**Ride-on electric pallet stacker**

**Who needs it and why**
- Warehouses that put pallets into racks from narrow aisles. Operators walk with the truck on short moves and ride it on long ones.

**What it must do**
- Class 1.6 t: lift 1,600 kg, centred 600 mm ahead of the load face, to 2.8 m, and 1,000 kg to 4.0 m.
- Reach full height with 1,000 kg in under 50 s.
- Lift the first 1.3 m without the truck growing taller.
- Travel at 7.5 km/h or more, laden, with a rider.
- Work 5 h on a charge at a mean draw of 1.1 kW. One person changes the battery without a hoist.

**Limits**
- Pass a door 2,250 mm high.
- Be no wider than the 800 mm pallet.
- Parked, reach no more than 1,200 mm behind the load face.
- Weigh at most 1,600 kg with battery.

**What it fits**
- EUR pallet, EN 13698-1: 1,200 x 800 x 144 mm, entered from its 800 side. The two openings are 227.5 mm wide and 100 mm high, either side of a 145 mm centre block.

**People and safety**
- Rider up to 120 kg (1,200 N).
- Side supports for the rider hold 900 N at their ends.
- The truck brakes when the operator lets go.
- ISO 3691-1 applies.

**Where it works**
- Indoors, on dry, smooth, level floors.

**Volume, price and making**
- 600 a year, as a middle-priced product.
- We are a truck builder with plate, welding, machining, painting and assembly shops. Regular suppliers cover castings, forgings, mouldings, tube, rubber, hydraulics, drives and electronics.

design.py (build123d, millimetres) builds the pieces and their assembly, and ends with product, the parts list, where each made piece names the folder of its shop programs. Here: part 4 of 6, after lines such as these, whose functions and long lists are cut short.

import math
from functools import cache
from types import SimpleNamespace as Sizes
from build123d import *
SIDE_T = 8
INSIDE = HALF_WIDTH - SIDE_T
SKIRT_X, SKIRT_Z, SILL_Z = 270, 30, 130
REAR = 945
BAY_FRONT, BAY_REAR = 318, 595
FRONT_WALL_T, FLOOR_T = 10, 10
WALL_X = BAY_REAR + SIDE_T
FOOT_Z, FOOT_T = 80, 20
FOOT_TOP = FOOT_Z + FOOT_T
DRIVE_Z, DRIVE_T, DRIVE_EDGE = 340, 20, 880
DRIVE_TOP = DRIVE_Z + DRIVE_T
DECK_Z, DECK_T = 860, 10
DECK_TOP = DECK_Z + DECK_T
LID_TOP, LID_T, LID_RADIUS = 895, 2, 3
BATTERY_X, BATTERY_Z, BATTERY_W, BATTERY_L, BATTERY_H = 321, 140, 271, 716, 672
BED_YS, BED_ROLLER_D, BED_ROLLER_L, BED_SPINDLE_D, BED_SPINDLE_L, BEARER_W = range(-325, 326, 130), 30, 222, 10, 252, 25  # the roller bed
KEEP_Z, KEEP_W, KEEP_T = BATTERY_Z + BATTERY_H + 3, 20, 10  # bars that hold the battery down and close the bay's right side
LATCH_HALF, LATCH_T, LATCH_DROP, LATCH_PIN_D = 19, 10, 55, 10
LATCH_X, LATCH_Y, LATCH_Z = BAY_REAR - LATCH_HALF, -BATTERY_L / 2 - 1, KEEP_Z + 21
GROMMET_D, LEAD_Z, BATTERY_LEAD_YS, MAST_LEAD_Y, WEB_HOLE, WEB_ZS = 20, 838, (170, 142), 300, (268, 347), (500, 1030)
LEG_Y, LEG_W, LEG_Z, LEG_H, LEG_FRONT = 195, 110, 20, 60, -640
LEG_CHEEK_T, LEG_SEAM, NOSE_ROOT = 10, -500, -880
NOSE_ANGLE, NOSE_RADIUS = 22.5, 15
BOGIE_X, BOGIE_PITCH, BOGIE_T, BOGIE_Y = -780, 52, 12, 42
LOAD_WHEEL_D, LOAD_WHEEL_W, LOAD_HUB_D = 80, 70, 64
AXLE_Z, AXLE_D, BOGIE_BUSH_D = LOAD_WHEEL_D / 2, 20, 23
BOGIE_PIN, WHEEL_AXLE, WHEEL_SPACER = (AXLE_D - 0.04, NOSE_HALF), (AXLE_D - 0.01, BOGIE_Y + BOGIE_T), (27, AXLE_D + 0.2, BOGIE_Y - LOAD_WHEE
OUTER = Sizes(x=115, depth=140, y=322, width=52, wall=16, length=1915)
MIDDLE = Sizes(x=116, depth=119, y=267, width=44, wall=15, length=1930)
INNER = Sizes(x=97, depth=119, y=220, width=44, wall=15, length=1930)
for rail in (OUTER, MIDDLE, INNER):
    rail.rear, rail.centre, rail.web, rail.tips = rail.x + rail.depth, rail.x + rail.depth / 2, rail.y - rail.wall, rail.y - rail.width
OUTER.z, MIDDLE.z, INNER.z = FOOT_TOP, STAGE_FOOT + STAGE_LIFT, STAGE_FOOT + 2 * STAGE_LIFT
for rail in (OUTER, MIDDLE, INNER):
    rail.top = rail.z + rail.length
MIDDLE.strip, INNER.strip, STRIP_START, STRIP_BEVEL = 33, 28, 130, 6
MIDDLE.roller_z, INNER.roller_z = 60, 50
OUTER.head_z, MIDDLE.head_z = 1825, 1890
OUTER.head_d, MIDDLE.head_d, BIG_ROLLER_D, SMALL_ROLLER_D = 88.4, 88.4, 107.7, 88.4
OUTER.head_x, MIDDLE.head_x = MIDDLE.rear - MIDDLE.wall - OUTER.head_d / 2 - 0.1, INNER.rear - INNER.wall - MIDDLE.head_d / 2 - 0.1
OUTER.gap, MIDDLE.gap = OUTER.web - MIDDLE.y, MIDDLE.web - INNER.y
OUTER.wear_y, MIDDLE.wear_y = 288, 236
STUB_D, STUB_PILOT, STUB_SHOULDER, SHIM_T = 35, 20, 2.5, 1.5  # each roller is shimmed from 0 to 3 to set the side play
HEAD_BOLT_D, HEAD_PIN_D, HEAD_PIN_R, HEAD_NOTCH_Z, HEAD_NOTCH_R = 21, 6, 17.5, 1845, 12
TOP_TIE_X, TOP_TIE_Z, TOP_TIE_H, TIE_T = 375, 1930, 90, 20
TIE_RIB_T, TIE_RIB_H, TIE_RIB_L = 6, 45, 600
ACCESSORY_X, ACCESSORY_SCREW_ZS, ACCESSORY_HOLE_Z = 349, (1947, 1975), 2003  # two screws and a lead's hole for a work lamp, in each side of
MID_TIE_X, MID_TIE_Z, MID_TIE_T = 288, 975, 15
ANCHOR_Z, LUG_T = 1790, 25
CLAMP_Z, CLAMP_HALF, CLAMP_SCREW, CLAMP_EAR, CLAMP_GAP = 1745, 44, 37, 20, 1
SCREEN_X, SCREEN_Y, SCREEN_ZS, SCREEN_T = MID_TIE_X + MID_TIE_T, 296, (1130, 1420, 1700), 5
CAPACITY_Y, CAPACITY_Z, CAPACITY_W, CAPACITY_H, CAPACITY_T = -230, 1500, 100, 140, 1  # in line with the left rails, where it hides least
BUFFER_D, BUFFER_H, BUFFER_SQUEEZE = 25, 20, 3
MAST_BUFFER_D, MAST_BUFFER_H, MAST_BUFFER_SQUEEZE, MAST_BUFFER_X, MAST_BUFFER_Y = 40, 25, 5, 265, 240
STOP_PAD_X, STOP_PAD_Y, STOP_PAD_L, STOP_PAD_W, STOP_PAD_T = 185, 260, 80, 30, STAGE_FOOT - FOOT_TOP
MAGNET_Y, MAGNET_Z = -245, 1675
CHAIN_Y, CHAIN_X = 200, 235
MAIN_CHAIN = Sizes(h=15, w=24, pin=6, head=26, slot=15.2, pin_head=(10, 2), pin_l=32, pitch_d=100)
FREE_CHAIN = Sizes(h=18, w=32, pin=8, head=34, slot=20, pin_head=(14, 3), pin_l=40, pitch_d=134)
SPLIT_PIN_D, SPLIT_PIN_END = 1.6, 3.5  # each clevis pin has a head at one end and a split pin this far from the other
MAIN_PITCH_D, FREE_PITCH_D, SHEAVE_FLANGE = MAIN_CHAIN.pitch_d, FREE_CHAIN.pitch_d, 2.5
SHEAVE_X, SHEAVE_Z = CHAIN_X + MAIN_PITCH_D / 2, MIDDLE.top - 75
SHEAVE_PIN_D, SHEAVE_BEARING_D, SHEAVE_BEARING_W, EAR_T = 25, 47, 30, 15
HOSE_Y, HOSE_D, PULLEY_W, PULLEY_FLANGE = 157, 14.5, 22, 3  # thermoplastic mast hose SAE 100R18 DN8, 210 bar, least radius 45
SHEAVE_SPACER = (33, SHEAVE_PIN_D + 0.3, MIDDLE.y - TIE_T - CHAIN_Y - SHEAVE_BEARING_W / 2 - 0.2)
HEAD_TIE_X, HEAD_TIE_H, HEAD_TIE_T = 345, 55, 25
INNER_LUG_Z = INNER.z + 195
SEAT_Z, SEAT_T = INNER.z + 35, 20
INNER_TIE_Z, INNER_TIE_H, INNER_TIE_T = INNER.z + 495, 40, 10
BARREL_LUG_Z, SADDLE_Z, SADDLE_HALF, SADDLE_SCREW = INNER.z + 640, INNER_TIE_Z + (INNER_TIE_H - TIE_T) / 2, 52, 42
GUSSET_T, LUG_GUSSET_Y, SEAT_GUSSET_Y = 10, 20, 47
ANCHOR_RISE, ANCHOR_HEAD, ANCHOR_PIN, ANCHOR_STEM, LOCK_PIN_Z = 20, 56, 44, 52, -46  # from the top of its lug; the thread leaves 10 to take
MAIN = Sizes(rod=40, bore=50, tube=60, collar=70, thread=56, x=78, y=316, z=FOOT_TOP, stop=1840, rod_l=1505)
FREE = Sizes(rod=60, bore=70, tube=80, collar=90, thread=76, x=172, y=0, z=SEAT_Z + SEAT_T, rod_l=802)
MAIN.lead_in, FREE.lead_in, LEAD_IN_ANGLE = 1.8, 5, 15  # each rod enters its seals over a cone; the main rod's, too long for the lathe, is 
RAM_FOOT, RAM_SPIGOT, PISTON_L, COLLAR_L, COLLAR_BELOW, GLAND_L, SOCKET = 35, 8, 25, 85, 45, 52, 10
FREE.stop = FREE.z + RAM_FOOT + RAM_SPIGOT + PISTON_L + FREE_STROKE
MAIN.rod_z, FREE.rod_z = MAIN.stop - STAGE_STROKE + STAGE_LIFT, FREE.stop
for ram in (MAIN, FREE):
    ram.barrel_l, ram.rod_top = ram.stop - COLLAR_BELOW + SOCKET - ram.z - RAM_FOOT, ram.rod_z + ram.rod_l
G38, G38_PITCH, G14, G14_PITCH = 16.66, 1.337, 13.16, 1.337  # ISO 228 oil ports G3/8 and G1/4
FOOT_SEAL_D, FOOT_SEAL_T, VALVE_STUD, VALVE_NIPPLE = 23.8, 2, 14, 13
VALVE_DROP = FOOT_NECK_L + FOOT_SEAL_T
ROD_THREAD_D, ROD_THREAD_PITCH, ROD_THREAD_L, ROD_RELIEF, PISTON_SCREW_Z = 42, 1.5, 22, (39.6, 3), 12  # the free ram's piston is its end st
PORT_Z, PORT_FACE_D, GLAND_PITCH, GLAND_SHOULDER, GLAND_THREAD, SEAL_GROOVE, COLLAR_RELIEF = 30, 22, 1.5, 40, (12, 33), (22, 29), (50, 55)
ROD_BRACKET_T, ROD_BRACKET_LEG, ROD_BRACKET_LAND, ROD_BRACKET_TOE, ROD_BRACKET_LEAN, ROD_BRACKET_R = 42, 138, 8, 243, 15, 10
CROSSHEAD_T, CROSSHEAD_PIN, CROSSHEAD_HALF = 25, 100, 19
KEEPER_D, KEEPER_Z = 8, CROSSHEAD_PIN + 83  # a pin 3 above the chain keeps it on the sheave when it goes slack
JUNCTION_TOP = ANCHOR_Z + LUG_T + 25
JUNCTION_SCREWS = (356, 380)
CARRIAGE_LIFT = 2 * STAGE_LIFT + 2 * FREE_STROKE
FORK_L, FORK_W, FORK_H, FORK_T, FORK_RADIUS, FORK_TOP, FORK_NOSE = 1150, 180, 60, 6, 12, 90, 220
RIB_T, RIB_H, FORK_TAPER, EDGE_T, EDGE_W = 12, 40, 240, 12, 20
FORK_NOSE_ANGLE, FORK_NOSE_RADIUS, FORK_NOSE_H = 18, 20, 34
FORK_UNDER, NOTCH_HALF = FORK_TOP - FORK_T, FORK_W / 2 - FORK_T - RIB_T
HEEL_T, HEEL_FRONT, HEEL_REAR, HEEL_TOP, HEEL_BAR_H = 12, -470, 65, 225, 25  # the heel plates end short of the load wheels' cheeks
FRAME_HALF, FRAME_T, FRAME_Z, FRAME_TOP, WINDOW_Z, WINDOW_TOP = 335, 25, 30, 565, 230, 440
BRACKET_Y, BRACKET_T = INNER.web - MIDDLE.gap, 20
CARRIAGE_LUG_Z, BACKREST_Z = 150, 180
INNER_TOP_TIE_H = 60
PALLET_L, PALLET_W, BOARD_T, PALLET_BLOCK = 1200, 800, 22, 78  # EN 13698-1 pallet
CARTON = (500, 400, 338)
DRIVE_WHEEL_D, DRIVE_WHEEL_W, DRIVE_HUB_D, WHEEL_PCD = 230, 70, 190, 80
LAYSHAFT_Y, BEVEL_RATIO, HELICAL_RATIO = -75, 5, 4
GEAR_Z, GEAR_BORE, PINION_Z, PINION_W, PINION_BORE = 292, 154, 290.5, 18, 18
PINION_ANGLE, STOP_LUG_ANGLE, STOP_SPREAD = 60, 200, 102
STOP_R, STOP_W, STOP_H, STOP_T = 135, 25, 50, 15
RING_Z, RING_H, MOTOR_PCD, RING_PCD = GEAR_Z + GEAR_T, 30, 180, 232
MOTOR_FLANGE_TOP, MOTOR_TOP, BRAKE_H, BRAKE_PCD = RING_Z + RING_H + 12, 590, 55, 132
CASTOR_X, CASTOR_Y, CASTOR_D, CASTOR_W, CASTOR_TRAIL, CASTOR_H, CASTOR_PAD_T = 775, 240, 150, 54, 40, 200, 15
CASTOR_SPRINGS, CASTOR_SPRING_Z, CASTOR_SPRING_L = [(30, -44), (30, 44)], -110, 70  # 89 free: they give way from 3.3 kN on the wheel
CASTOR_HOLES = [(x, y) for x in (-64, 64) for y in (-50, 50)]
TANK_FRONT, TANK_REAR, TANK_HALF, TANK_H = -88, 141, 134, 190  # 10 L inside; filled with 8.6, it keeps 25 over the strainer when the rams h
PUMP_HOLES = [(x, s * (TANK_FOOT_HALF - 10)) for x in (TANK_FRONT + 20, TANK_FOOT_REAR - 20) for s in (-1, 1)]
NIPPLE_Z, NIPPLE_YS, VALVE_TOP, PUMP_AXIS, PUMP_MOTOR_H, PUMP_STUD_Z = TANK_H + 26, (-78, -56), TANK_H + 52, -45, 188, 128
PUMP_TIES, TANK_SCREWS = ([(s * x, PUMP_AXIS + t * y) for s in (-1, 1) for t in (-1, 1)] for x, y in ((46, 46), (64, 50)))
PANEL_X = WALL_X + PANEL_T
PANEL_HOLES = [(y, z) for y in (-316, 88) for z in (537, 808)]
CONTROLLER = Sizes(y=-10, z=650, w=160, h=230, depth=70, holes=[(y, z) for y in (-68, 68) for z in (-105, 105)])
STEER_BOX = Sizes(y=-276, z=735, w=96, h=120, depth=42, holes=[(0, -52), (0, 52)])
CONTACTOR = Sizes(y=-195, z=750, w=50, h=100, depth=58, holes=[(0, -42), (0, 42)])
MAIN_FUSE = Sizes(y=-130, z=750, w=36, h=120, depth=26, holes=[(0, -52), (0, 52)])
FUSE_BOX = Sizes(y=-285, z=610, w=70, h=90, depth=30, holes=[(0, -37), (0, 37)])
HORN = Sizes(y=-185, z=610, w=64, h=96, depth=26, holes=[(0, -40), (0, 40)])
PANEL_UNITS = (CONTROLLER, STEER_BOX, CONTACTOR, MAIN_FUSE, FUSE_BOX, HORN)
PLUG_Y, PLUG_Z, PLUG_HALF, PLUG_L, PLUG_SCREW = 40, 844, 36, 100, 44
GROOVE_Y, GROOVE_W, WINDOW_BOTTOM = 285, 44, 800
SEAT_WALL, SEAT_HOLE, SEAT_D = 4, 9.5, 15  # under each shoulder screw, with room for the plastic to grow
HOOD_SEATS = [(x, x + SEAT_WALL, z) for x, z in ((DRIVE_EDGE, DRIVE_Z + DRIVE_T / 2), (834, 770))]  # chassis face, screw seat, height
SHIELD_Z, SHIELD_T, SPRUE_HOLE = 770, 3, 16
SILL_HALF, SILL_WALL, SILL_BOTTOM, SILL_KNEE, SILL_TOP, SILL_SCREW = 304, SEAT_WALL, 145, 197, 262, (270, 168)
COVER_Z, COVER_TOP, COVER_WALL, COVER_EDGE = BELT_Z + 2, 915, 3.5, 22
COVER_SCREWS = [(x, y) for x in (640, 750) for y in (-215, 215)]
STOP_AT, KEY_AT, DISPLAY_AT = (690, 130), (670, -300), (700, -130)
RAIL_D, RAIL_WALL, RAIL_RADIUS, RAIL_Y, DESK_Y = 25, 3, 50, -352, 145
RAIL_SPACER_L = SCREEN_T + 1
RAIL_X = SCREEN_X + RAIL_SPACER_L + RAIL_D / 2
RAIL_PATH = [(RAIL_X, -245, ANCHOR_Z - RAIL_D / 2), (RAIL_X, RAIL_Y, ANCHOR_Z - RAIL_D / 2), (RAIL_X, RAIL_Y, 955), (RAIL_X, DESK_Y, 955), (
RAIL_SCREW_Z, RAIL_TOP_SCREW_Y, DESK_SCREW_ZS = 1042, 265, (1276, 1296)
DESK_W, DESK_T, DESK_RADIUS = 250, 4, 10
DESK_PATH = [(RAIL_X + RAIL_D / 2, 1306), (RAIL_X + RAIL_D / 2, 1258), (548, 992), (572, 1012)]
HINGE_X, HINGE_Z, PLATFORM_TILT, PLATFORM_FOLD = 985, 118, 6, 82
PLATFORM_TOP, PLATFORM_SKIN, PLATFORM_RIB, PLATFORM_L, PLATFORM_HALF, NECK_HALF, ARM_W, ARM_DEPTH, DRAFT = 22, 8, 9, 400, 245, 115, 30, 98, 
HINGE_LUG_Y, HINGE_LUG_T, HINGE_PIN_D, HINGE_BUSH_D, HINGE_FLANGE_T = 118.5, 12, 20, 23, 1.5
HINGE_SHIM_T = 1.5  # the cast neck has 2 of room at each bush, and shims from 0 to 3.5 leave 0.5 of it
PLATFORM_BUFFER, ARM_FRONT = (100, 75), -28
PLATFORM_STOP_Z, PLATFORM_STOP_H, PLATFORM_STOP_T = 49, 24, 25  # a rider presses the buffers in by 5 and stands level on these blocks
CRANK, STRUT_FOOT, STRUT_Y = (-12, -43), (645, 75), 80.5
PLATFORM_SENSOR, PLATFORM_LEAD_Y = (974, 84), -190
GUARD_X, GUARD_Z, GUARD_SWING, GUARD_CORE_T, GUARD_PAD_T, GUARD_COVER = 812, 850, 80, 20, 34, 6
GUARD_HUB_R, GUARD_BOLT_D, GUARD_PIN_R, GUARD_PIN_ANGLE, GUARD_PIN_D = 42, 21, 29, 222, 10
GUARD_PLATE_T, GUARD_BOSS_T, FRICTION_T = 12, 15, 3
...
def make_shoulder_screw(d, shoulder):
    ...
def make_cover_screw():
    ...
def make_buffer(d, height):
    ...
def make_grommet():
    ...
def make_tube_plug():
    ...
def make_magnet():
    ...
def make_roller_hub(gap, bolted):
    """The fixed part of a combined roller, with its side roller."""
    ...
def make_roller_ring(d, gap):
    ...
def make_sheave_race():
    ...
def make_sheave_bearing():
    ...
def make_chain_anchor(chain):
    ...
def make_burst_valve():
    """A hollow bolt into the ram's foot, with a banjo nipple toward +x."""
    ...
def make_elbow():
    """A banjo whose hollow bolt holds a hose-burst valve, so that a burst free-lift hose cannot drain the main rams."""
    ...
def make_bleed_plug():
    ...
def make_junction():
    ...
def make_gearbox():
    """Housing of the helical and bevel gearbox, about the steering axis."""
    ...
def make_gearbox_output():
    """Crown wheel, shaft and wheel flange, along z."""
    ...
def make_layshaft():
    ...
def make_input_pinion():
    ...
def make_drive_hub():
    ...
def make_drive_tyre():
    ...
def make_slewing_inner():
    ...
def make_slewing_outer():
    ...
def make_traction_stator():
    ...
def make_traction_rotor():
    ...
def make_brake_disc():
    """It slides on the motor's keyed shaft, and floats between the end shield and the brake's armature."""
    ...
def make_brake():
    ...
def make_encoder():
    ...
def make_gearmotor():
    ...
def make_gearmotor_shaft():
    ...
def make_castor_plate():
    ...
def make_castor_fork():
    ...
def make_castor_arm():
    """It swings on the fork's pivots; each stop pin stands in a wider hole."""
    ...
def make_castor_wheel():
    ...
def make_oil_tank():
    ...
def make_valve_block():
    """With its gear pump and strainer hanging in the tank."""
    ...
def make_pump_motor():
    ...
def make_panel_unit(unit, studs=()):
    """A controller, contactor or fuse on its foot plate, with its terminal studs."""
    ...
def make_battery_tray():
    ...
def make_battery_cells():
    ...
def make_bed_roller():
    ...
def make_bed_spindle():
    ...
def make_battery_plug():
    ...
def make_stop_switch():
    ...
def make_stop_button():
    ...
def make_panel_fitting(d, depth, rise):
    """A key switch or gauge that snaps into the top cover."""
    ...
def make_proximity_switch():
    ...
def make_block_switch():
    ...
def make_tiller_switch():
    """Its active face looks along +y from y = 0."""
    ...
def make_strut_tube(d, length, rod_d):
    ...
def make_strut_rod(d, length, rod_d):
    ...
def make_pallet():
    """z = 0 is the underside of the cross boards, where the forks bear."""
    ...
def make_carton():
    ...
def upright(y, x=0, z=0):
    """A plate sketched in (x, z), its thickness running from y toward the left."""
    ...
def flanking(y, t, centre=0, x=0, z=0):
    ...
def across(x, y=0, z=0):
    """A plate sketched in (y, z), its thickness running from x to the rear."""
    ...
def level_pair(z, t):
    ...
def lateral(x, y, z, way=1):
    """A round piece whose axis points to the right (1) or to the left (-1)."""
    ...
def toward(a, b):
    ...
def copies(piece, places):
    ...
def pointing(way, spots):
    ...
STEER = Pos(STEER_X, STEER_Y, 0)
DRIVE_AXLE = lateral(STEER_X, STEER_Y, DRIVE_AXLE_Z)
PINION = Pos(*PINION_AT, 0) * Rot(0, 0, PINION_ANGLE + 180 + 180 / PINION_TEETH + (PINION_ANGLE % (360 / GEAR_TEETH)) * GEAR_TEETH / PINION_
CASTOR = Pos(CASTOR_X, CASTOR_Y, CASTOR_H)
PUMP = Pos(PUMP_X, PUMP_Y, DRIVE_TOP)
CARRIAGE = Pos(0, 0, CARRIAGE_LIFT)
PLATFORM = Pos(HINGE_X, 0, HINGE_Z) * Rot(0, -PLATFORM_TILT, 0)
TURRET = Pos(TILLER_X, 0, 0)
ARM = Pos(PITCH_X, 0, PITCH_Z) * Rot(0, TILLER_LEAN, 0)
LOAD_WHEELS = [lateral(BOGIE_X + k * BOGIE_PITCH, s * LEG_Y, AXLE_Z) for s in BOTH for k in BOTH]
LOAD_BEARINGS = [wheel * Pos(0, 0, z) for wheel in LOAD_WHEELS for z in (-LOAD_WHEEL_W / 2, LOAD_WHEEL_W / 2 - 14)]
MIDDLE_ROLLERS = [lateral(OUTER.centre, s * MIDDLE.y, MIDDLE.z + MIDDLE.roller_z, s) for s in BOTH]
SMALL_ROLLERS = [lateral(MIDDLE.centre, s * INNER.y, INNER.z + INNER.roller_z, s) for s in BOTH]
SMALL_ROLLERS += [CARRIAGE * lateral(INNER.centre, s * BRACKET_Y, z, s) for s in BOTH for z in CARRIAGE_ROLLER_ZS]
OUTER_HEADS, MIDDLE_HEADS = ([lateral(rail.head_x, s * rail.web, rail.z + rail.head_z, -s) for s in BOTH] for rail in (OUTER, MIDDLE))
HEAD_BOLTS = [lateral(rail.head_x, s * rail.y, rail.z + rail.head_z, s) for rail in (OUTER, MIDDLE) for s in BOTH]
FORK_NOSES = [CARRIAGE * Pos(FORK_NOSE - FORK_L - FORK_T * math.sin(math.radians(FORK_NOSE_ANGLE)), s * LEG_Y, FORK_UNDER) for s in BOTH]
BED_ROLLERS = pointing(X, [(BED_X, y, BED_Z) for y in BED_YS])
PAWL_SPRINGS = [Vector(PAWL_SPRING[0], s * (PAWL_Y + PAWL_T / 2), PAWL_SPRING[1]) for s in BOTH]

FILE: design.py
MAIN_SHEAVES = [lateral(SHEAVE_X, s * CHAIN_Y, SHEAVE_Z, s) for s in BOTH]
FREE_SHEAVE = lateral(FREE.x, 0, FREE.rod_top + CROSSHEAD_PIN, -1)
MAIN_PIN_L, FREE_PIN_L = MIDDLE.y - HOSE_Y + PULLEY_W / 2 + 0.5, 2 * (CROSSHEAD_HALF + EAR_T)
MAIN_PINS = [lateral(SHEAVE_X, s * MIDDLE.y, SHEAVE_Z, s) for s in BOTH]
FREE_PIN = FREE_SHEAVE * Pos(0, 0, FREE_PIN_L / 2)
PIN_ENDS = [pin * at((0, 0, -length), -Z) for pin, length in zip([*MAIN_PINS, FREE_PIN], (MAIN_PIN_L, MAIN_PIN_L, FREE_PIN_L))]
ANCHORS = [Pos(CHAIN_X + MAIN_PITCH_D, s * CHAIN_Y, ANCHOR_Z + LUG_T) for s in BOTH] + [Pos(CHAIN_X, s * CHAIN_Y, INNER_LUG_Z + LUG_T) for s in BOTH]
ANCHORS += [Pos(FREE.x + FREE_PITCH_D / 2, 0, BARREL_LUG_Z + LUG_T), CARRIAGE * Pos(FREE.x - FREE_PITCH_D / 2, 0, CARRIAGE_LUG_Z + LUG_T)]
# Each clevis pin's head lies toward the rails, and its split pin toward the middle of the truck
ANCHOR_CHAINS = [MAIN_CHAIN] * 4 + [FREE_CHAIN] * 2
ANCHOR_PINS = [place * lateral(0, s * chain.head / 2, ANCHOR_PIN, s) for place, chain, s in zip(ANCHORS, ANCHOR_CHAINS, BOTH * 3)]

SPLIT_PINS = [Pos((pin * Pos(0, 0, SPLIT_PIN_END - chain.pin_l)).position + Z * (chain.pin / 2 + 0.05)) for pin, chain in zip(ANCHOR_PINS, ANCHOR_CHAINS)]
VALVES = [*(Pos(MAIN.x, s * MAIN.y, MAIN.z - VALVE_DROP) * Rot(180, 0, 0) for s in BOTH), Plane((FREE.x, 0, FREE.z - VALVE_DROP), x_dir=-Y, z_dir=-Z).location]
GUARDS = [lateral(GUARD_X, 0, GUARD_Z, s) for s in BOTH]
PANEL_AT = [across(PANEL_X, unit.y, unit.z) for unit in PANEL_UNITS]
BLOCK_SWITCHES = [Pos(HEIGHT_SWITCH[0], MAGNET_Y, HEIGHT_SWITCH_Z), Plane((INNER.rear - TIE_T, TOP_SWITCH_Y, INNER.top - INNER_TOP_TIE_H + 12), x_dir=Z, z_dir=-X).location]
TILLER_SWITCH = Pos(TILLER_SWITCH_X, TILLER_SWITCH_Y, SLOT_FLOOR)
# Each round switch, and how far from its face its lock nut sits
ROUND_SWITCHES = [(lateral(GUARD_SENSOR[0], s * GUARD_SENSOR_Y, GUARD_SENSOR[1], -s), GUARD_SENSOR_Y - GUARD_PLATE_Y) for s in BOTH]
ROUND_SWITCHES += [(lateral(PLATFORM_SENSOR[0], -PLATFORM_SENSOR_Y, PLATFORM_SENSOR[1], -1), HINGE_LUG_Y + HINGE_LUG_T - PLATFORM_SENSOR_Y), (Pos(*ZERO_SENSOR, DRIVE_Z - ZERO_SENSOR_DROP), ZERO_SENSOR_DROP - SENSOR_NUT_H)]
ROUND_SWITCHES += [(at((PLATFORM_STOP_X - 1, PLATFORM_BUFFER[0], PLATFORM_STOP_Z), -X), PLATFORM_STOP_X - 1 - REAR + SIDE_T)]  # sees the arm only under a rider
STRUT_ENDS = Vector(STRUT_FOOT[0], STRUT_Y, STRUT_FOOT[1]), (PLATFORM * Pos(CRANK[0], STRUT_Y, CRANK[1])).position
# The folded platform ends the gas spring's stroke
STRUT_STROKE = ((PLATFORM * Rot(0, -PLATFORM_FOLD, 0) * Pos(CRANK[0], STRUT_Y, CRANK[1])).position - STRUT_ENDS[0]).length - (STRUT_ENDS[1] - STRUT_ENDS[0]).length + 0.1
TILLER_STRUT_ENDS = (ARM * Pos(STRUT_TOP[0], 0, STRUT_TOP[1])).position, Vector(TILLER_ANCHOR[0], 0, TILLER_ANCHOR[1])
GROMMETS = [("Rear wall-1", (WALL_X, y, LEAD_Z), X) for y in (*BATTERY_LEAD_YS, -MAST_LEAD_Y, MAST_LEAD_Y)] + [("Front wall-1", (BAY_FRONT, s * MAST_LEAD_Y, LEAD_Z), X) for s in BOTH]
GROMMETS += [(f"Cheek web-{k}", (WEB_HOLE[0], s * WEB_HOLE[1], WEB_ZS[1] + MID_TIE_T), Z) for k, s in enumerate(BOTH, 3)]
GROMMETS += [("Skirt-1", (REAR - SIDE_T, PLATFORM_LEAD_Y, PLATFORM_SENSOR[1]), -X), ("Drive plate-1", (*LEAD_HOLE, DRIVE_TOP), Z)]
CONTROLLER_STUDS = [(y, 70) for y in (-62, -37, -12, 13, 38, 63)]
PAIR_STUDS = [(0, -22), (0, 22)]


def ram_places(ram, z):
    return [Pos(ram.x, s * ram.y, z) * Rot(0, 0, 90 - 90 * s) for s in (BOTH if ram.y else (1,))]


def gland_places(ram, z=0):
    return ram_places(ram, ram.stop + z)


if __name__ == "__main__":
    guard_face, keep_xs = GROOVE_Y + GUARD_CORE_T / 2, (BAY_FRONT + KEEP_W / 2, BAY_REAR - KEEP_W / 2)
    strut_l, tiller_strut_l = ((a - b).length for a, b in (STRUT_ENDS, TILLER_STRUT_ENDS))
    assembly = Compound(children=[
        *copies(make_leg(), [Pos(0, s * LEG_Y, LEG_Z) for s in BOTH]),  # Leg
        *copies(make_leg_cheek(), [place for s in BOTH for place in flanking(LEG_W / 2, LEG_CHEEK_T, s * LEG_Y)]),  # Leg cheek
        *copies(make_leg_nose(), [Pos(NOSE_ROOT - LEG_CHEEK_T * math.sin(math.radians(NOSE_ANGLE)), s * LEG_Y, LEG_Z) for s in BOTH]),  # Leg nose
        Pos(0, 0, FOOT_Z) * make_foot_plate(),  # Foot plate-1
        *copies(make_stop_pad(), [Pos(STOP_PAD_X, s * STOP_PAD_Y, FOOT_TOP) for s in BOTH]),  # Stop pad
        *copies(make_mast_cheek(), flanking(INSIDE, SIDE_T)),  # Mast cheek
        *copies(make_cheek_web(), [place for z in WEB_ZS for place in level_pair(z, MID_TIE_T)]),  # Cheek web
        across(BAY_FRONT - FRONT_WALL_T) * make_front_wall(),  # Front wall-1
        Pos(0, 0, SILL_Z - FLOOR_T) * make_battery_floor(),  # Battery floor-1
        *copies(make_roller_bearer(), [Pos(x, 0, SILL_Z - 1.5 * FLOOR_T) for x in (BAY_FRONT + BEARER_W / 2, BAY_REAR - BEARER_W / 2)]),  # Roller bearer
        *copies(make_battery_keep(), [place for x in keep_xs for place in (Pos(x, (BATTERY_L + KEEP_T) / 2, SILL_Z), lateral(x, (SILL_Z - KEEP_Z) / 2, KEEP_Z + KEEP_T / 2))]),  # Battery keep
        *copies(make_latch_lug(), flanking(LATCH_T / 2 + 0.5, LATCH_T, LATCH_Y - LATCH_T / 2, LATCH_X, LATCH_Z)),  # Latch lug
        across(BAY_REAR) * make_rear_wall(),  # Rear wall-1
        *copies(make_side_panel(), flanking(INSIDE, SIDE_T)),  # Side panel
        make_skirt(),  # Skirt-1
        Pos(0, 0, DRIVE_Z) * make_drive_plate(),  # Drive plate-1
        CASTOR * Pos(0, 0, CASTOR_PAD_T) * make_castor_post(),  # Castor post-1
        CASTOR * make_castor_pad(),  # Castor pad-1
        Pos(0, 0, DECK_Z) * make_deck(),  # Deck-1
        *copies(make_guard_plate(), flanking(GUARD_PLATE_Y, GUARD_PLATE_T)),  # Guard plate
        *copies(make_hood_tab(), [across(HOOD_SEATS[1][0] - SIDE_T, s * GROOVE_Y, HOOD_SEATS[1][2]) * Rot(0, 0, 90 - 90 * s) for s in BOTH]),  # Hood tab
        *copies(make_hinge_lug(), flanking(HINGE_LUG_Y, HINGE_LUG_T)),  # Hinge lug
        *copies(make_platform_stop(), flanking(PLATFORM_BUFFER[0] - PLATFORM_STOP_T / 2, PLATFORM_STOP_T, x=REAR, z=PLATFORM_STOP_Z)),  # Platform stop
        *copies(make_pawl_seat(), [Pos(spot + (PAWL_SOCKET - PAWL_SEAT_T) * Z) * Rot(0, 0, 90 - 90 * s) for s, spot in zip(BOTH, PAWL_SPRINGS)]),  # Pawl seat
        upright(STRUT_Y + 6 + HINGE_LUG_T) * make_strut_lug(),  # Strut lug-1
        *copies(make_lid_ledge(), [Plane((x, 0, LID_TOP - LID_T), x_dir=s * X, z_dir=s * Y).location for x, s in ((BAY_FRONT, 1), (BAY_REAR, -1))]),  # Lid ledge
        Pos(OUTER.centre, -OUTER.y, OUTER.z) * make_outer_rail(-1),  # Left outer rail-1
        Pos(OUTER.centre, OUTER.y, OUTER.z) * make_outer_rail(1),  # Right outer rail-1
        across(TOP_TIE_X, 0, TOP_TIE_Z) * make_top_tie(),  # Top tie-1
        lateral(TOP_TIE_X + TIE_T + TIE_RIB_T / 2, 0, TOP_TIE_Z + TOP_TIE_H - TIE_RIB_H / 2) * make_top_tie_rib(),  # Top tie rib-1
        *copies(make_top_tie_side(), flanking(OUTER.y, MID_TIE_T)),  # Top tie side
        *copies(make_button_screw(8, 12), [lateral(ACCESSORY_X, s * (OUTER.y + MID_TIE_T), z, s) for s in BOTH for z in ACCESSORY_SCREW_ZS]),  # Accessory screw, thread lock
        across(MID_TIE_X) * make_mid_tie(),  # Mid tie-1
        *copies(make_anchor_bracket(), level_pair(ANCHOR_Z, LUG_T)),  # Anchor bracket
        *copies(make_anchor_hanger(), [across(TOP_TIE_X, s * CHAIN_Y) for s in BOTH]),  # Anchor hanger
        *copies(make_ram_clamp(), level_pair(CLAMP_Z, MID_TIE_T)),  # Ram clamp
        *copies(make_clamp_cap(), [Pos(MAIN.x, s * MAIN.y, CLAMP_Z) for s in BOTH]),  # Clamp cap
        *copies(make_cap_screw(6, 35), pointing(-X, [(MAIN.x - CLAMP_EAR, s * MAIN.y + k * CLAMP_SCREW, CLAMP_Z + MID_TIE_T / 2) for s in BOTH for k in BOTH])),  # Clamp screw, thread lock

        Pos(MIDDLE.centre, -MIDDLE.y, MIDDLE.z) * make_middle_rail(-1),  # Left middle rail-1
        Pos(MIDDLE.centre, MIDDLE.y, MIDDLE.z) * make_middle_rail(1),  # Right middle rail-1
        *copies(make_track_strip(MIDDLE), [Pos(MIDDLE.rear - MIDDLE.wall / 2, s * MIDDLE.y, MIDDLE.z + STRIP_START) * Rot(0, 0, 90 - 90 * s) for s in BOTH]),  # Middle track
        Pos(0, 0, MIDDLE.z + MAST_BUFFER_H - MAST_BUFFER_SQUEEZE - STOP_PAD_T) * make_middle_foot_tie(),  # Middle foot tie-1
        across(HEAD_TIE_X, 0, MIDDLE.top - HEAD_TIE_H) * make_head_tie(),  # Head tie-1
        *copies(make_outer_ear(), flanking(MIDDLE.y - TIE_T, TIE_T)),  # Outer ear
        *copies(make_inner_ear(), flanking(CHAIN_Y - SHEAVE_BEARING_W / 2 - EAR_T, EAR_T)),  # Inner ear
        Pos(0, 0, MAIN.rod_top) * make_rod_bracket(-1),  # Left rod bracket-1
        Pos(0, 0, MAIN.rod_top) * make_rod_bracket(1),  # Right rod bracket-1

        Pos(INNER.centre, -INNER.y, INNER.z) * make_inner_rail(-1),  # Left inner rail-1
        Pos(INNER.centre, INNER.y, INNER.z) * make_inner_rail(1),  # Right inner rail-1
        *copies(make_track_strip(INNER), [Pos(INNER.rear - INNER.wall / 2, s * INNER.y, INNER.z + STRIP_START) * Rot(0, 0, 90 - 90 * s) for s in BOTH]),  # Inner track
        across(INNER.rear, 0, INNER.z) * make_inner_foot_tie(),  # Inner foot tie-1
        across(INNER.rear, 0, INNER_TIE_Z) * make_inner_mid_tie(),  # Inner mid tie-1
        across(INNER.rear - TIE_T, 0, INNER.top - INNER_TOP_TIE_H) * make_inner_top_tie(),  # Inner top tie-1
        Pos(0, 0, SEAT_Z) * make_ram_seat(),  # Ram seat-1
        *copies(make_seat_gusset(), flanking(SEAT_GUSSET_Y, GUSSET_T, z=FREE.z)),  # Seat gusset
        *copies(make_inner_chain_lug(), [Pos(0, s * CHAIN_Y, INNER_LUG_Z) for s in BOTH]),  # Inner chain lug

        CARRIAGE * across(0) * make_carriage_frame(),  # Carriage frame-1
        *copies(make_frame_edge(), [CARRIAGE * Pos(FRAME_T, s * (FRAME_HALF - EDGE_W / 2), FRAME_Z + 15) for s in BOTH]),  # Frame edge
        *copies(make_roller_bracket(), flanking(BRACKET_Y - BRACKET_T, BRACKET_T, z=CARRIAGE_LIFT)),  # Roller bracket
        CARRIAGE * Pos(0, 0, CARRIAGE_LUG_Z) * make_carriage_lug(),  # Carriage lug-1
        *copies(make_fork(), [CARRIAGE * across(0, s * LEG_Y, FORK_TOP) for s in BOTH]),  # Fork
        *copies(make_fork_rib(), [CARRIAGE * place for s in BOTH for place in flanking(FORK_W / 2 - FORK_T - RIB_T, RIB_T, s * LEG_Y, z=FORK_TOP - FORK_H)]),  # Fork rib
        *copies(make_fork_nose(), [place * Pos(0, 0, -FORK_NOSE_H) for place in FORK_NOSES]),  # Fork nose
        *copies(make_nose_plate(), FORK_NOSES),  # Nose plate
        *copies(make_heel_plate(), [CARRIAGE * place for s in BOTH for place in flanking(NOTCH_HALF - HEEL_T, HEEL_T, s * LEG_Y)]),  # Heel plate
        *copies(make_heel_bar(), [CARRIAGE * Pos((FRAME_T + HEEL_REAR) / 2, s * LEG_Y, FORK_UNDER + HEEL_BAR_H / 2) for s in BOTH]),  # Heel bar
        CARRIAGE * Pos(0, 0, FORK_TOP) * make_pallet(),  # Pallet-1
        *copies(make_carton(), [CARRIAGE * Pos(-(i + 0.5) * CARTON[0], s * CARTON[1] / 2, FORK_TOP + 2 * BOARD_T + k * CARTON[2]) for k in range(2) for i in range(2) for s in BOTH]),  # Carton

        *copies(make_roller_stub(), MIDDLE_ROLLERS + SMALL_ROLLERS),  # Roller stub
        *copies(make_ring(45, STUB_D + 0.2, SHIM_T), [place * Pos(0, 0, STUB_SHOULDER) for place in MIDDLE_ROLLERS + SMALL_ROLLERS]),  # Roller shim
        *copies(make_head_roller_shim(), OUTER_HEADS + MIDDLE_HEADS),  # Head roller shim
        *copies(make_spring_pin(HEAD_PIN_D, 24), [place * Pos(HEAD_PIN_R, 0, -24.2) for place in HEAD_BOLTS]),  # Head roller pin
        *copies(make_roller_hub(OUTER.gap, False), MIDDLE_ROLLERS),  # Large roller hub
        *copies(make_roller_ring(BIG_ROLLER_D, OUTER.gap), MIDDLE_ROLLERS),  # Large roller
        *copies(make_roller_hub(MIDDLE.gap, False), SMALL_ROLLERS),  # Guide roller hub
        *copies(make_roller_ring(SMALL_ROLLER_D, MIDDLE.gap), SMALL_ROLLERS),  # Guide roller
        *copies(make_roller_hub(OUTER.gap, True), OUTER_HEADS),  # Outer head roller hub
        *copies(make_roller_ring(OUTER.head_d, OUTER.gap), OUTER_HEADS),  # Outer head roller
        *copies(make_roller_hub(MIDDLE.gap, True), MIDDLE_HEADS),  # Middle head roller hub
        *copies(make_roller_ring(MIDDLE.head_d, MIDDLE.gap), MIDDLE_HEADS),  # Middle head roller
        *copies(make_fitted_bolt(20, 22, 40), HEAD_BOLTS),  # Roller bolt, thread lock
        *copies(make_set_screw(12, 20), pointing(X, [(next_in.rear + 20.3, s * rail.wear_y, rail.top - drop) for rail, next_in, drop in ((OUTER, MIDDLE, 40), (MIDDLE, INNER, 22)) for s in BOTH])),  # Wear screw
        *copies(make_buffer(MAST_BUFFER_D, MAST_BUFFER_H), [Pos(MAST_BUFFER_X, s * MAST_BUFFER_Y, FOOT_TOP) for s in BOTH]),  # Mast buffer
        *copies(make_buffer(BUFFER_D, BUFFER_H), pointing(-Z, [(INNER.rear - TIE_T / 2, s * (BRACKET_Y - BRACKET_T / 2 - 2), INNER.top - INNER_TOP_TIE_H) for s in BOTH]) + pointing(X, [(REAR, s * PLATFORM_BUFFER[0], PLATFORM_BUFFER[1]) for s in BOTH])),  # Buffer
        at((MIDDLE.rear, MAGNET_Y, MIDDLE.z + MAGNET_Z), X) * make_magnet(),  # Height magnet-1
        at((MIDDLE.rear, -MAGNET_Y, MIDDLE.z + MAGNET_Z), X) * make_button_screw(6, 10),  # Blanking screw, thread lock-1

        *copies(make_ram_foot(MAIN), ram_places(MAIN, MAIN.z)),  # Main ram foot
        *copies(make_barrel(MAIN), ram_places(MAIN, MAIN.z + RAM_FOOT)),  # Main barrel
        *copies(make_collar(MAIN), gland_places(MAIN, -COLLAR_BELOW)),  # Main collar
        *copies(make_gland(MAIN), gland_places(MAIN)),  # Main gland
        *copies(make_rod(MAIN), ram_places(MAIN, MAIN.rod_z)),  # Main rod
        *copies(make_piston(MAIN), ram_places(MAIN, MAIN.rod_z - PISTON_L)),  # Main piston
        *copies(make_ring(MAIN.rod + 8.6, MAIN.rod - 0.6, 6.3), gland_places(MAIN, 22.6)),  # Main rod seal
        *copies(make_ring(MAIN.rod + 8.2, MAIN.rod - 0.2, 7), gland_places(MAIN, GLAND_L - 5)),  # Main wiper
        *copies(make_o_ring(MAIN.thread - 2, 3), gland_places(MAIN, 38.4)),  # Main O-ring
        *copies(make_ram_foot(FREE), ram_places(FREE, FREE.z)),  # Free ram foot
        *copies(make_barrel(FREE), ram_places(FREE, FREE.z + RAM_FOOT)),  # Free barrel
        *copies(make_collar(FREE), gland_places(FREE, -COLLAR_BELOW)),  # Free collar
        *copies(make_gland(FREE), gland_places(FREE)),  # Free gland
        *copies(make_rod(FREE), ram_places(FREE, FREE.rod_z)),  # Free rod
        *copies(make_piston(FREE), ram_places(FREE, FREE.rod_z - PISTON_L)),  # Free piston
        at((FREE.x + ROD_THREAD_D / 2 + 12, 0, FREE.rod_z - PISTON_L + PISTON_SCREW_Z), X) * make_set_screw(6, 12),  # Piston set screw, thread lock-1
        *copies(make_ring(FREE.rod + 8.6, FREE.rod - 0.6, 6.3), gland_places(FREE, 22.6)),  # Free rod seal
        *copies(make_ring(FREE.rod + 8.2, FREE.rod - 0.2, 7), gland_places(FREE, GLAND_L - 5)),  # Free wiper
        *copies(make_o_ring(FREE.thread - 2, 3), gland_places(FREE, 38.4)),  # Free O-ring
        *copies(make_cap_screw(12, 30), [place * Rot(180, 0, 0) for place in ram_places(MAIN, MAIN.rod_z - 12)] + [Pos(FREE.x, 0, FREE.rod_top + 12)]),  # Rod screw, thread lock
        *copies(make_cap_screw(12, 65), ram_places(MAIN, MAIN.rod_top + ROD_BRACKET_T)),  # Rod head screw, thread lock
        *copies(make_ring(FOOT_SEAL_D, G38 + 0.04, FOOT_SEAL_T), [place * Pos(0, 0, -FOOT_SEAL_T) for place in VALVES]),  # Foot seal
        *copies(make_burst_valve(), VALVES),  # Burst valve
        Plane((MAIN.x, MAIN.y + MAIN.collar / 2 - 2, MAIN.stop - COLLAR_BELOW + PORT_Z), x_dir=Z, z_dir=Y).location * make_elbow(),  # Pipe elbow-1
        *copies(make_bleed_plug(), [gland_places(ram, PORT_Z - COLLAR_BELOW)[0] * lateral(0, ram.collar / 2 - 2, 0) for ram in (MAIN, FREE)]),  # Bleed plug
        make_oil_pipe(),  # Oil pipe-1
        Pos(0, -HOSE_Y, ANCHOR_Z + LUG_T) * make_junction(),  # Hose junction-1
        *copies(make_cap_screw(6, 35), [Pos(x, -HOSE_Y, JUNCTION_TOP) for x in JUNCTION_SCREWS]),  # Junction screw
        Pos(FREE.x, 0, BARREL_LUG_Z) * make_barrel_lug(),  # Barrel lug-1
        Pos(FREE.x, 0, SADDLE_Z) * make_barrel_saddle(),  # Barrel saddle-1
        *copies(make_lug_gusset(), flanking(LUG_GUSSET_Y, GUSSET_T, x=FREE.x, z=SADDLE_Z + TIE_T)),  # Lug gusset
        *copies(make_button_screw(8, 20), pointing(X, [(INNER.rear + INNER_TIE_T, s * SADDLE_SCREW, INNER_TIE_Z + INNER_TIE_H / 2) for s in BOTH])),  # Saddle screw
        Pos(FREE.x, 0, FREE.rod_top) * make_crosshead_base(),  # Crosshead base-1
        *copies(make_crosshead_cheek(), flanking(CROSSHEAD_HALF, EAR_T, x=FREE.x, z=FREE.rod_top)),  # Crosshead cheek
        lateral(FREE.x, -32.5, FREE.rod_top + KEEPER_Z) * make_spring_pin(KEEPER_D, 65),  # Chain keeper-1

        *copies(make_sheave(MAIN_CHAIN), MAIN_SHEAVES),  # Main sheave
        FREE_SHEAVE * make_sheave(FREE_CHAIN),  # Free sheave-1
        *copies(make_sheave_bearing(), [*MAIN_SHEAVES, FREE_SHEAVE]),  # Sheave bearing
        *copies(make_sheave_race(), [*MAIN_SHEAVES, FREE_SHEAVE]),  # Sheave bearing race
        *copies(make_spacer(*SHEAVE_SPACER), [place * Pos(0, 0, SHEAVE_BEARING_W / 2 + 0.1) for place in MAIN_SHEAVES]),  # Sheave spacer
        *copies(make_ring(35, SHEAVE_PIN_D + 0.2, 3.8), [FREE_SHEAVE * at((0, 0, s * (SHEAVE_BEARING_W / 2 + 0.1)), s * Z) for s in BOTH]),  # Sheave shim
        *copies(make_hose_pulley(), [lateral(SHEAVE_X, s * HOSE_Y, SHEAVE_Z, s) for s in BOTH]),  # Hose pulley
        *copies(make_ring(35, SHEAVE_PIN_D + 0.2, 1.5), [lateral(SHEAVE_X, s * (HOSE_Y + PULLEY_W / 2 + 0.4), SHEAVE_Z, s) for s in BOTH]),  # Pulley shim
        *copies(make_sheave_pin(MAIN_PIN_L), MAIN_PINS),  # Main sheave pin
        FREE_PIN * make_sheave_pin(FREE_PIN_L),  # Free sheave pin-1
        *copies(make_ring(30, 10.5, 2.5), PIN_ENDS),  # Pin washer
        *copies(make_hex_bolt(10, 20), [place * Pos(0, 0, 2.5) for place in PIN_ENDS]),  # Pin bolt, thread lock
        *copies(make_chain_anchor(MAIN_CHAIN), ANCHORS[:4]),  # Chain anchor
        *copies(make_chain_anchor(FREE_CHAIN), ANCHORS[4:]),  # Free chain anchor
        *copies(make_clevis_pin(MAIN_CHAIN), ANCHOR_PINS[:4]),  # Anchor pin
        *copies(make_clevis_pin(FREE_CHAIN), ANCHOR_PINS[4:]),  # Free anchor pin
        *copies(make_split_pin(), SPLIT_PINS),  # Split pin
        *copies(make_spring_pin(4, 24), pointing(X, [place.position + (-12, 0, LOCK_PIN_Z) for place in ANCHORS])),  # Anchor lock pin
        *copies(make_nut(16, 24, 14.8), [place * Pos(0, 0, -LUG_T - 14.8) for place in ANCHORS]),  # Anchor nut
        *copies(make_nut(16, 24, 8), ANCHORS),  # Anchor lock nut

        *copies(make_bogie_plate(), [place for s in BOTH for place in flanking(BOGIE_Y, BOGIE_T, s * LEG_Y, BOGIE_X, AXLE_Z)]),  # Bogie plate
        *copies(make_axle(*BOGIE_PIN), [upright(s * LEG_Y, BOGIE_X, AXLE_Z) for s in BOTH]),  # Bogie pin
        *copies(make_ring(BOGIE_BUSH_D + 0.04, AXLE_D + 0.04, LEG_CHEEK_T), [place for s in BOTH for place in flanking(LEG_W / 2, LEG_CHEEK_T, s * LEG_Y, BOGIE_X, AXLE_Z)]),  # Bogie bush
        *copies(make_axle(*WHEEL_AXLE), LOAD_WHEELS),  # Wheel axle
        *copies(make_spring_pin(5, 40), [Pos(BOGIE_X + k * BOGIE_PITCH, s * LEG_Y + side * (BOGIE_Y + BOGIE_T / 2), AXLE_Z - 20) for s in BOTH for k in (-1, 1, 0) for side in BOTH]),  # Axle lock pin
        *copies(make_spacer(*WHEEL_SPACER), [wheel * at((0, 0, s * (LOAD_WHEEL_W / 2 + 0.05)), s * Z) for wheel in LOAD_WHEELS for s in BOTH]),  # Wheel spacer
        *copies(make_load_hub(), LOAD_WHEELS),  # Load wheel hub
        *copies(make_load_tyre(), LOAD_WHEELS),  # Load tyre

        *copies(make_ring(47, 28.7, 14), LOAD_BEARINGS),  # Wheel bearing
        *copies(make_ring(28.6, 20, 14), LOAD_BEARINGS),  # Wheel bearing race

        STEER * make_gearbox(),  # Gearbox housing-1
        DRIVE_AXLE * make_gearbox_output(),  # Gearbox output-1
        STEER * Pos(0, LAYSHAFT_Y, 0) * make_layshaft(),  # Gearbox layshaft-1
        STEER * make_input_pinion(),  # Gearbox pinion-1
        DRIVE_AXLE * make_drive_hub(),  # Drive wheel hub-1
        DRIVE_AXLE * make_drive_tyre(),  # Drive tyre-1
        *copies(make_hex_bolt(12, 25), [DRIVE_AXLE * Pos(*spot, 6) for spot in circle_of(5, WHEEL_PCD)]),  # Wheel bolt, thread lock
        STEER * Pos(0, 0, GEAR_Z) * make_steering_gear(),  # Steering gear-1
        STEER * Pos(0, 0, RING_Z) * make_slewing_inner(),  # Slewing inner ring-1
        STEER * Pos(0, 0, RING_Z) * make_slewing_outer(),  # Slewing outer ring-1
        *copies(make_cap_screw(8, 45), [STEER * Pos(*spot, DRIVE_TOP) for spot in RING_SCREWS]),  # Slewing screw
        STEER * make_traction_stator(),  # Traction stator-1
        STEER * make_traction_rotor(),  # Traction rotor-1
        *copies(make_cap_screw(8, 70), [STEER * Pos(*spot, MOTOR_FLANGE_TOP) for spot in circle_of(6, MOTOR_PCD)]),  # Motor screw
        STEER * Pos(0, 0, MOTOR_TOP) * make_brake(),  # Traction brake-1
        STEER * Pos(0, 0, MOTOR_TOP + 0.2) * make_brake_disc(),  # Brake disc-1
        *copies(make_cap_screw(6, 70), [STEER * Pos(*spot, MOTOR_TOP + BRAKE_H) for spot in circle_of(3, BRAKE_PCD, 30)]),  # Brake screw
        STEER * Pos(0, 0, MOTOR_TOP + BRAKE_H) * make_encoder(),  # Traction encoder-1
        STEER * Pos(0, 0, MOTOR_TOP + BRAKE_H + 4.2) * make_ring(40, 12, 13),  # Encoder disc-1
        *copies(make_cap_screw(4, 12), [STEER * Pos(s * 34, 0, MOTOR_TOP + BRAKE_H + 4) for s in BOTH]),  # Encoder screw
        Pos(*PINION_AT, DRIVE_TOP) * make_gearmotor(),  # Steering motor-1
        PINION * Pos(0, 0, DRIVE_TOP) * make_gearmotor_shaft(),  # Steering motor shaft-1
        PINION * Pos(0, 0, PINION_Z) * make_steering_pinion(),  # Steering pinion-1
        PINION * Pos(0, 0, PINION_Z - 1.5) * make_ring(25, 6.4, 1.5),  # Pinion washer-1
        PINION * at((0, 0, PINION_Z - 1.5), -Z) * make_cap_screw(6, 16),  # Pinion screw, thread lock-1
        *copies(make_cap_screw(6, 20), [Pos(PINION_AT[0] + x, PINION_AT[1] + y, DRIVE_TOP + 10) for x, y in GEARMOTOR_SCREWS]),  # Steering motor screw
        *copies(make_steering_stop(), [STEER * Rot(0, 0, STOP_LUG_ANGLE + s * STOP_SPREAD) * across(STOP_R, 0, DRIVE_Z) for s in BOTH]),  # Steering stop
        CASTOR * make_castor_plate(),  # Castor plate-1
        CASTOR * make_castor_fork(),  # Castor fork-1
        CASTOR * make_castor_arm(),  # Castor arm-1
        *copies(make_ring(25, 12.5, CASTOR_SPRING_L), [CASTOR * Pos(*spot, CASTOR_SPRING_Z) for spot in CASTOR_SPRINGS]),  # Castor spring
        lateral(CASTOR_X + CASTOR_TRAIL, CASTOR_Y, CASTOR_D / 2) * make_castor_wheel(),  # Castor wheel-1
        *copies(make_hex_bolt(10, 25), [CASTOR * at((*spot, -10), -Z) for spot in CASTOR_HOLES]),  # Castor bolt, thread lock

        PUMP * make_oil_tank(),  # Oil tank-1
        PUMP * make_valve_block(),  # Valve block-1
        PUMP * Pos(0, PUMP_AXIS, VALVE_TOP) * make_pump_motor(),  # Pump motor-1
        *copies(make_cap_screw(6, 20), [PUMP * Pos(*spot, z + 8) for spots, z in ((TANK_SCREWS, TANK_H), (PUMP_TIES, VALVE_TOP)) for spot in spots]),  # Pump unit screw
        *copies(make_button_screw(8, 20), [PUMP * Pos(*spot, 4) for spot in PUMP_HOLES]),  # Pump screw, thread lock
        across(WALL_X) * make_electrical_panel(),  # Electrical panel-1
        *copies(make_button_screw(6, 16), pointing(X, [(PANEL_X, *spot) for spot in PANEL_HOLES])),  # Panel screw
        PANEL_AT[0] * make_panel_unit(CONTROLLER, CONTROLLER_STUDS),  # Combi controller-1
        PANEL_AT[1] * make_panel_unit(STEER_BOX),  # Steering controller-1
        PANEL_AT[2] * make_panel_unit(CONTACTOR, PAIR_STUDS),  # Line contactor-1
        PANEL_AT[3] * make_panel_unit(MAIN_FUSE, PAIR_STUDS),  # Main fuse-1
        PANEL_AT[4] * make_panel_unit(FUSE_BOX),  # Fuse box-1
        PANEL_AT[5] * make_panel_unit(HORN),  # Horn-1
        *copies(make_cap_screw(5, 12), [place * Pos(*spot, 5) for place, unit in zip(PANEL_AT, PANEL_UNITS) for spot in unit.holes]),  # Unit screw
        *copies(make_grommet(), [at(spot, way) for host, spot, way in GROMMETS]),  # Grommet
        Pos(BATTERY_X, 0, BATTERY_Z) * make_battery_tray(),  # Battery tray-1
        Pos(BATTERY_X, 0, BATTERY_Z) * make_battery_cells(),  # Battery cells-1
        *copies(make_bed_spindle(), BED_ROLLERS),  # Bed spindle
        *copies(make_bed_roller(), BED_ROLLERS),  # Bed roller
        upright(LATCH_Y, LATCH_X, LATCH_Z) * make_battery_latch(),  # Battery latch-1
        lateral(LATCH_X, LATCH_Y - 2 * LATCH_T, LATCH_Z) * make_spring_pin(LATCH_PIN_D, 3 * LATCH_T),  # Latch pin-1
        Plane((BAY_REAR, PLUG_Y, PLUG_Z), x_dir=Y, z_dir=-X).location * make_battery_plug(),  # Battery plug-1
        *copies(make_cap_screw(5, 12), pointing(-X, [(BAY_REAR - 5, PLUG_Y + s * PLUG_SCREW, PLUG_Z) for s in BOTH])),  # Plug screw
        Pos(*STOP_AT, DECK_Z) * make_stop_switch(),  # Emergency disconnect-1
        Pos(*STOP_AT, DECK_Z) * make_stop_button(),  # Emergency stop button-1
        *copies(make_cap_screw(5, 20), [Pos(STOP_AT[0] + s * 32, STOP_AT[1], DECK_TOP) for s in BOTH]),  # Disconnect screw
        Pos(*KEY_AT, COVER_TOP) * make_panel_fitting(19, 30, 5),  # Key switch-1
        Pos(*DISPLAY_AT, COVER_TOP) * make_panel_fitting(52, 34, 3),  # Display-1
        *copies(make_proximity_switch(), [place for place, nut_z in ROUND_SWITCHES]),  # Proximity switch
        *copies(make_nut(12, 17, SENSOR_NUT_H), [place * Pos(0, 0, nut_z) for place, nut_z in ROUND_SWITCHES]),  # Sensor nut
        *copies(make_ring(10, 4.3, SWITCH_SPACER_L), [Pos(SWITCH_PLATE_X, MAGNET_Y + s * 10, ANCHOR_Z + LUG_T) for s in BOTH]),  # Switch spacer
        Pos(0, MAGNET_Y, HEIGHT_SWITCH_Z - SWITCH_PLATE_T) * make_switch_plate(),  # Switch plate-1
        *copies(make_cap_screw(4, 60), [Pos(SWITCH_PLATE_X, MAGNET_Y + s * 10, HEIGHT_SWITCH_Z) for s in BOTH]),  # Switch plate screw
        BLOCK_SWITCHES[0] * make_block_switch(),  # Height switch-1
        BLOCK_SWITCHES[1] * make_block_switch(),  # Block switch-1
        TILLER_SWITCH * make_tiller_switch(),  # Tiller switch-1
        *copies(make_cap_screw(4, 16), [place * Pos(0, s * 10, SWITCH_SEAT) for place in BLOCK_SWITCHES for s in BOTH] + [TILLER_SWITCH * Pos(0, y, SWITCH_SEAT) for y in TILLER_SWITCH_SCREWS]),  # Switch screw

        make_hood(),  # Hood-1
        shield_plane(SHIELD_T).location * make_shield_plate(),  # Shield plate-1
        *copies(make_cover_screw(), pointing(X, [(seat, s * GROOVE_Y, z) for face, seat, z in HOOD_SEATS for s in BOTH] + [(REAR + SILL_WALL, s * SILL_SCREW[0], SILL_SCREW[1]) for s in BOTH]) + pointing(Z, [(*spot, DECK_TOP + SEAT_WALL) for spot in COVER_SCREWS])),  # Cover screw
        make_sill_cover(),  # Sill cover-1
        Pos(0, 0, COVER_Z) * make_top_cover(),  # Top cover-1
        across(BAY_FRONT + 2) * make_battery_lid(),  # Battery lid-1
        across(SCREEN_X) * make_mast_screen(),  # Mast screen-1
        across(SCREEN_X + SCREEN_T, CAPACITY_Y, CAPACITY_Z) * make_capacity_plate(),  # Capacity plate-1
        *copies(make_ring(15, 6.4, SCREEN_X - OUTER.rear), pointing(X, [(OUTER.rear, s * SCREEN_Y, z) for s in BOTH for z in SCREEN_ZS])),  # Screen spacer
        *copies(make_ring(18, 6.4, 1.6), pointing(X, [(SCREEN_X + SCREEN_T, s * SCREEN_Y, z) for s in BOTH for z in SCREEN_ZS] + [(DESK_PATH[0][0] + DESK_T, DESK_Y, z) for z in DESK_SCREW_ZS])),  # Large washer
        *copies(make_cap_screw(6, 70), pointing(X, [(SCREEN_X + SCREEN_T + 1.6, s * SCREEN_Y, z) for s in BOTH for z in SCREEN_ZS])),  # Screen screw
        make_accessory_rail(),  # Accessory rail-1
        *copies(make_ring(16, 8.4, RAIL_SPACER_L), pointing(X, [(SCREEN_X, y, RAIL_SCREW_Z) for y in (RAIL_Y, DESK_Y)])),  # Rail spacer
        *copies(make_cap_screw(8, 45), pointing(X, [(RAIL_X + RAIL_D / 2, y, RAIL_SCREW_Z) for y in (RAIL_Y, DESK_Y)]) + [at((RAIL_X, -RAIL_TOP_SCREW_Y, ANCHOR_Z - RAIL_D), -Z)]),  # Rail screw
        *copies(make_tube_plug(), [at(RAIL_PATH[0], Y), Pos(RAIL_PATH[-1])]),  # Rail plug
        upright(DESK_Y) * make_document_desk(),  # Document desk-1
        *copies(make_button_screw(6, 40), pointing(X, [(DESK_PATH[0][0] + DESK_T + 1.6, DESK_Y, z) for z in DESK_SCREW_ZS])),  # Desk screw
        *copies(make_nut(6, 10, 7), pointing(-X, [(RAIL_X - RAIL_D / 2, DESK_Y, z) for z in DESK_SCREW_ZS])),  # Desk nut

        PLATFORM * make_platform(),  # Platform-1
        PLATFORM * Pos(0, 0, PLATFORM_TOP) * make_platform_mat(),  # Platform mat-1
        *copies(make_flanged_bush(), [lateral(HINGE_X, s * (HINGE_LUG_Y - HINGE_FLANGE_T), HINGE_Z, s) for s in BOTH]),  # Hinge bush
        *copies(make_ring(28, HINGE_PIN_D + 0.2, HINGE_SHIM_T), [lateral(HINGE_X, s * (HINGE_LUG_Y - HINGE_FLANGE_T), HINGE_Z, -s) for s in BOTH]),  # Hinge shim
        *copies(make_dowel(HINGE_PIN_D, 45), [lateral(HINGE_X, s * (NECK_HALF - ARM_W + 1), HINGE_Z, s) for s in BOTH]),  # Hinge pin
        *copies(make_set_screw(6, 12), [PLATFORM * Pos(0, s * (NECK_HALF - ARM_W / 2), PLATFORM_TOP) for s in BOTH]),  # Hinge set screw, thread lock
        toward(*STRUT_ENDS) * make_strut_tube(22, 230, 8),  # Platform gas spring-1
        toward(*STRUT_ENDS[::-1]) * make_strut_rod(22, strut_l + STRUT_STROKE - 216, 8),  # Platform gas spring rod-1
        *copies(make_shoulder_screw(8, 12), pointing(-Y, [end - 6 * Y for end in STRUT_ENDS])),  # Strut screw
        *copies(make_guard_arm(), [upright(s * GROOVE_Y) for s in BOTH]),  # Guard arm
        *copies(make_guard_pad(), [upright(s * GROOVE_Y) for s in BOTH]),  # Guard pad
        *copies(make_guard_boss(), flanking(GUARD_BOSS_Y, GUARD_BOSS_T)),  # Guard boss
        *copies(make_friction_washer(), [place * Pos(0, 0, y) for place in GUARDS for y in (guard_face - GUARD_CORE_T - FRICTION_T, guard_face)]),  # Friction washer
        *copies(make_ring(44, GUARD_BOLT_D + 0.5, 3), [place * Pos(0, 0, guard_face + FRICTION_T) for place in GUARDS]),  # Guard washer
        *copies(make_disc_spring(), [place * Pos(0, 0, guard_face + FRICTION_T + 3) for place in GUARDS]),  # Disc spring
        *copies(make_nut(20, 30, 22.8), [place * Pos(0, 0, guard_face + FRICTION_T + 5.7) for place in GUARDS]),  # Guard nut
        *copies(make_fitted_bolt(20, 55, 85), [place * at((0, 0, GUARD_PLATE_Y), -Z) for place in GUARDS]),  # Guard bolt
        *copies(make_spring_pin(GUARD_PIN_D, 50), [lateral(GUARD_PIN[0], s * GUARD_PLATE_Y, GUARD_PIN[1], s) for s in BOTH]),  # Guard stop pin
        *copies(make_guard_pawl(), flanking(PAWL_Y, PAWL_T, x=PAWL_AT[0], z=PAWL_AT[1])),  # Guard pawl
        *copies(make_shoulder_screw(PAWL_PIN_D, PAWL_SHOULDER), [lateral(PAWL_AT[0], s * (GUARD_BOSS_Y + PAWL_SHOULDER), PAWL_AT[1], s) for s in BOTH]),  # Pawl screw, thread lock
        *copies(make_ring(PAWL_SPRING_D, PAWL_SPRING_D - 2, PAWL_SPRING_L), [Pos(spot) for spot in PAWL_SPRINGS]),  # Pawl spring

        TURRET * make_tiller_housing(),  # Tiller housing-1
        *copies(make_cap_screw(6, 16), [TURRET * Pos(*spot, DECK_TOP + HOUSING_FLANGE_T) for spot in HOUSING_SCREWS]),  # Housing screw
        *copies(make_ring(42, 27.1, 12), [TURRET * Pos(0, 0, z) for z in (HOUSING_Z, HOUSING_TOP - 20)]),  # Tiller bearing
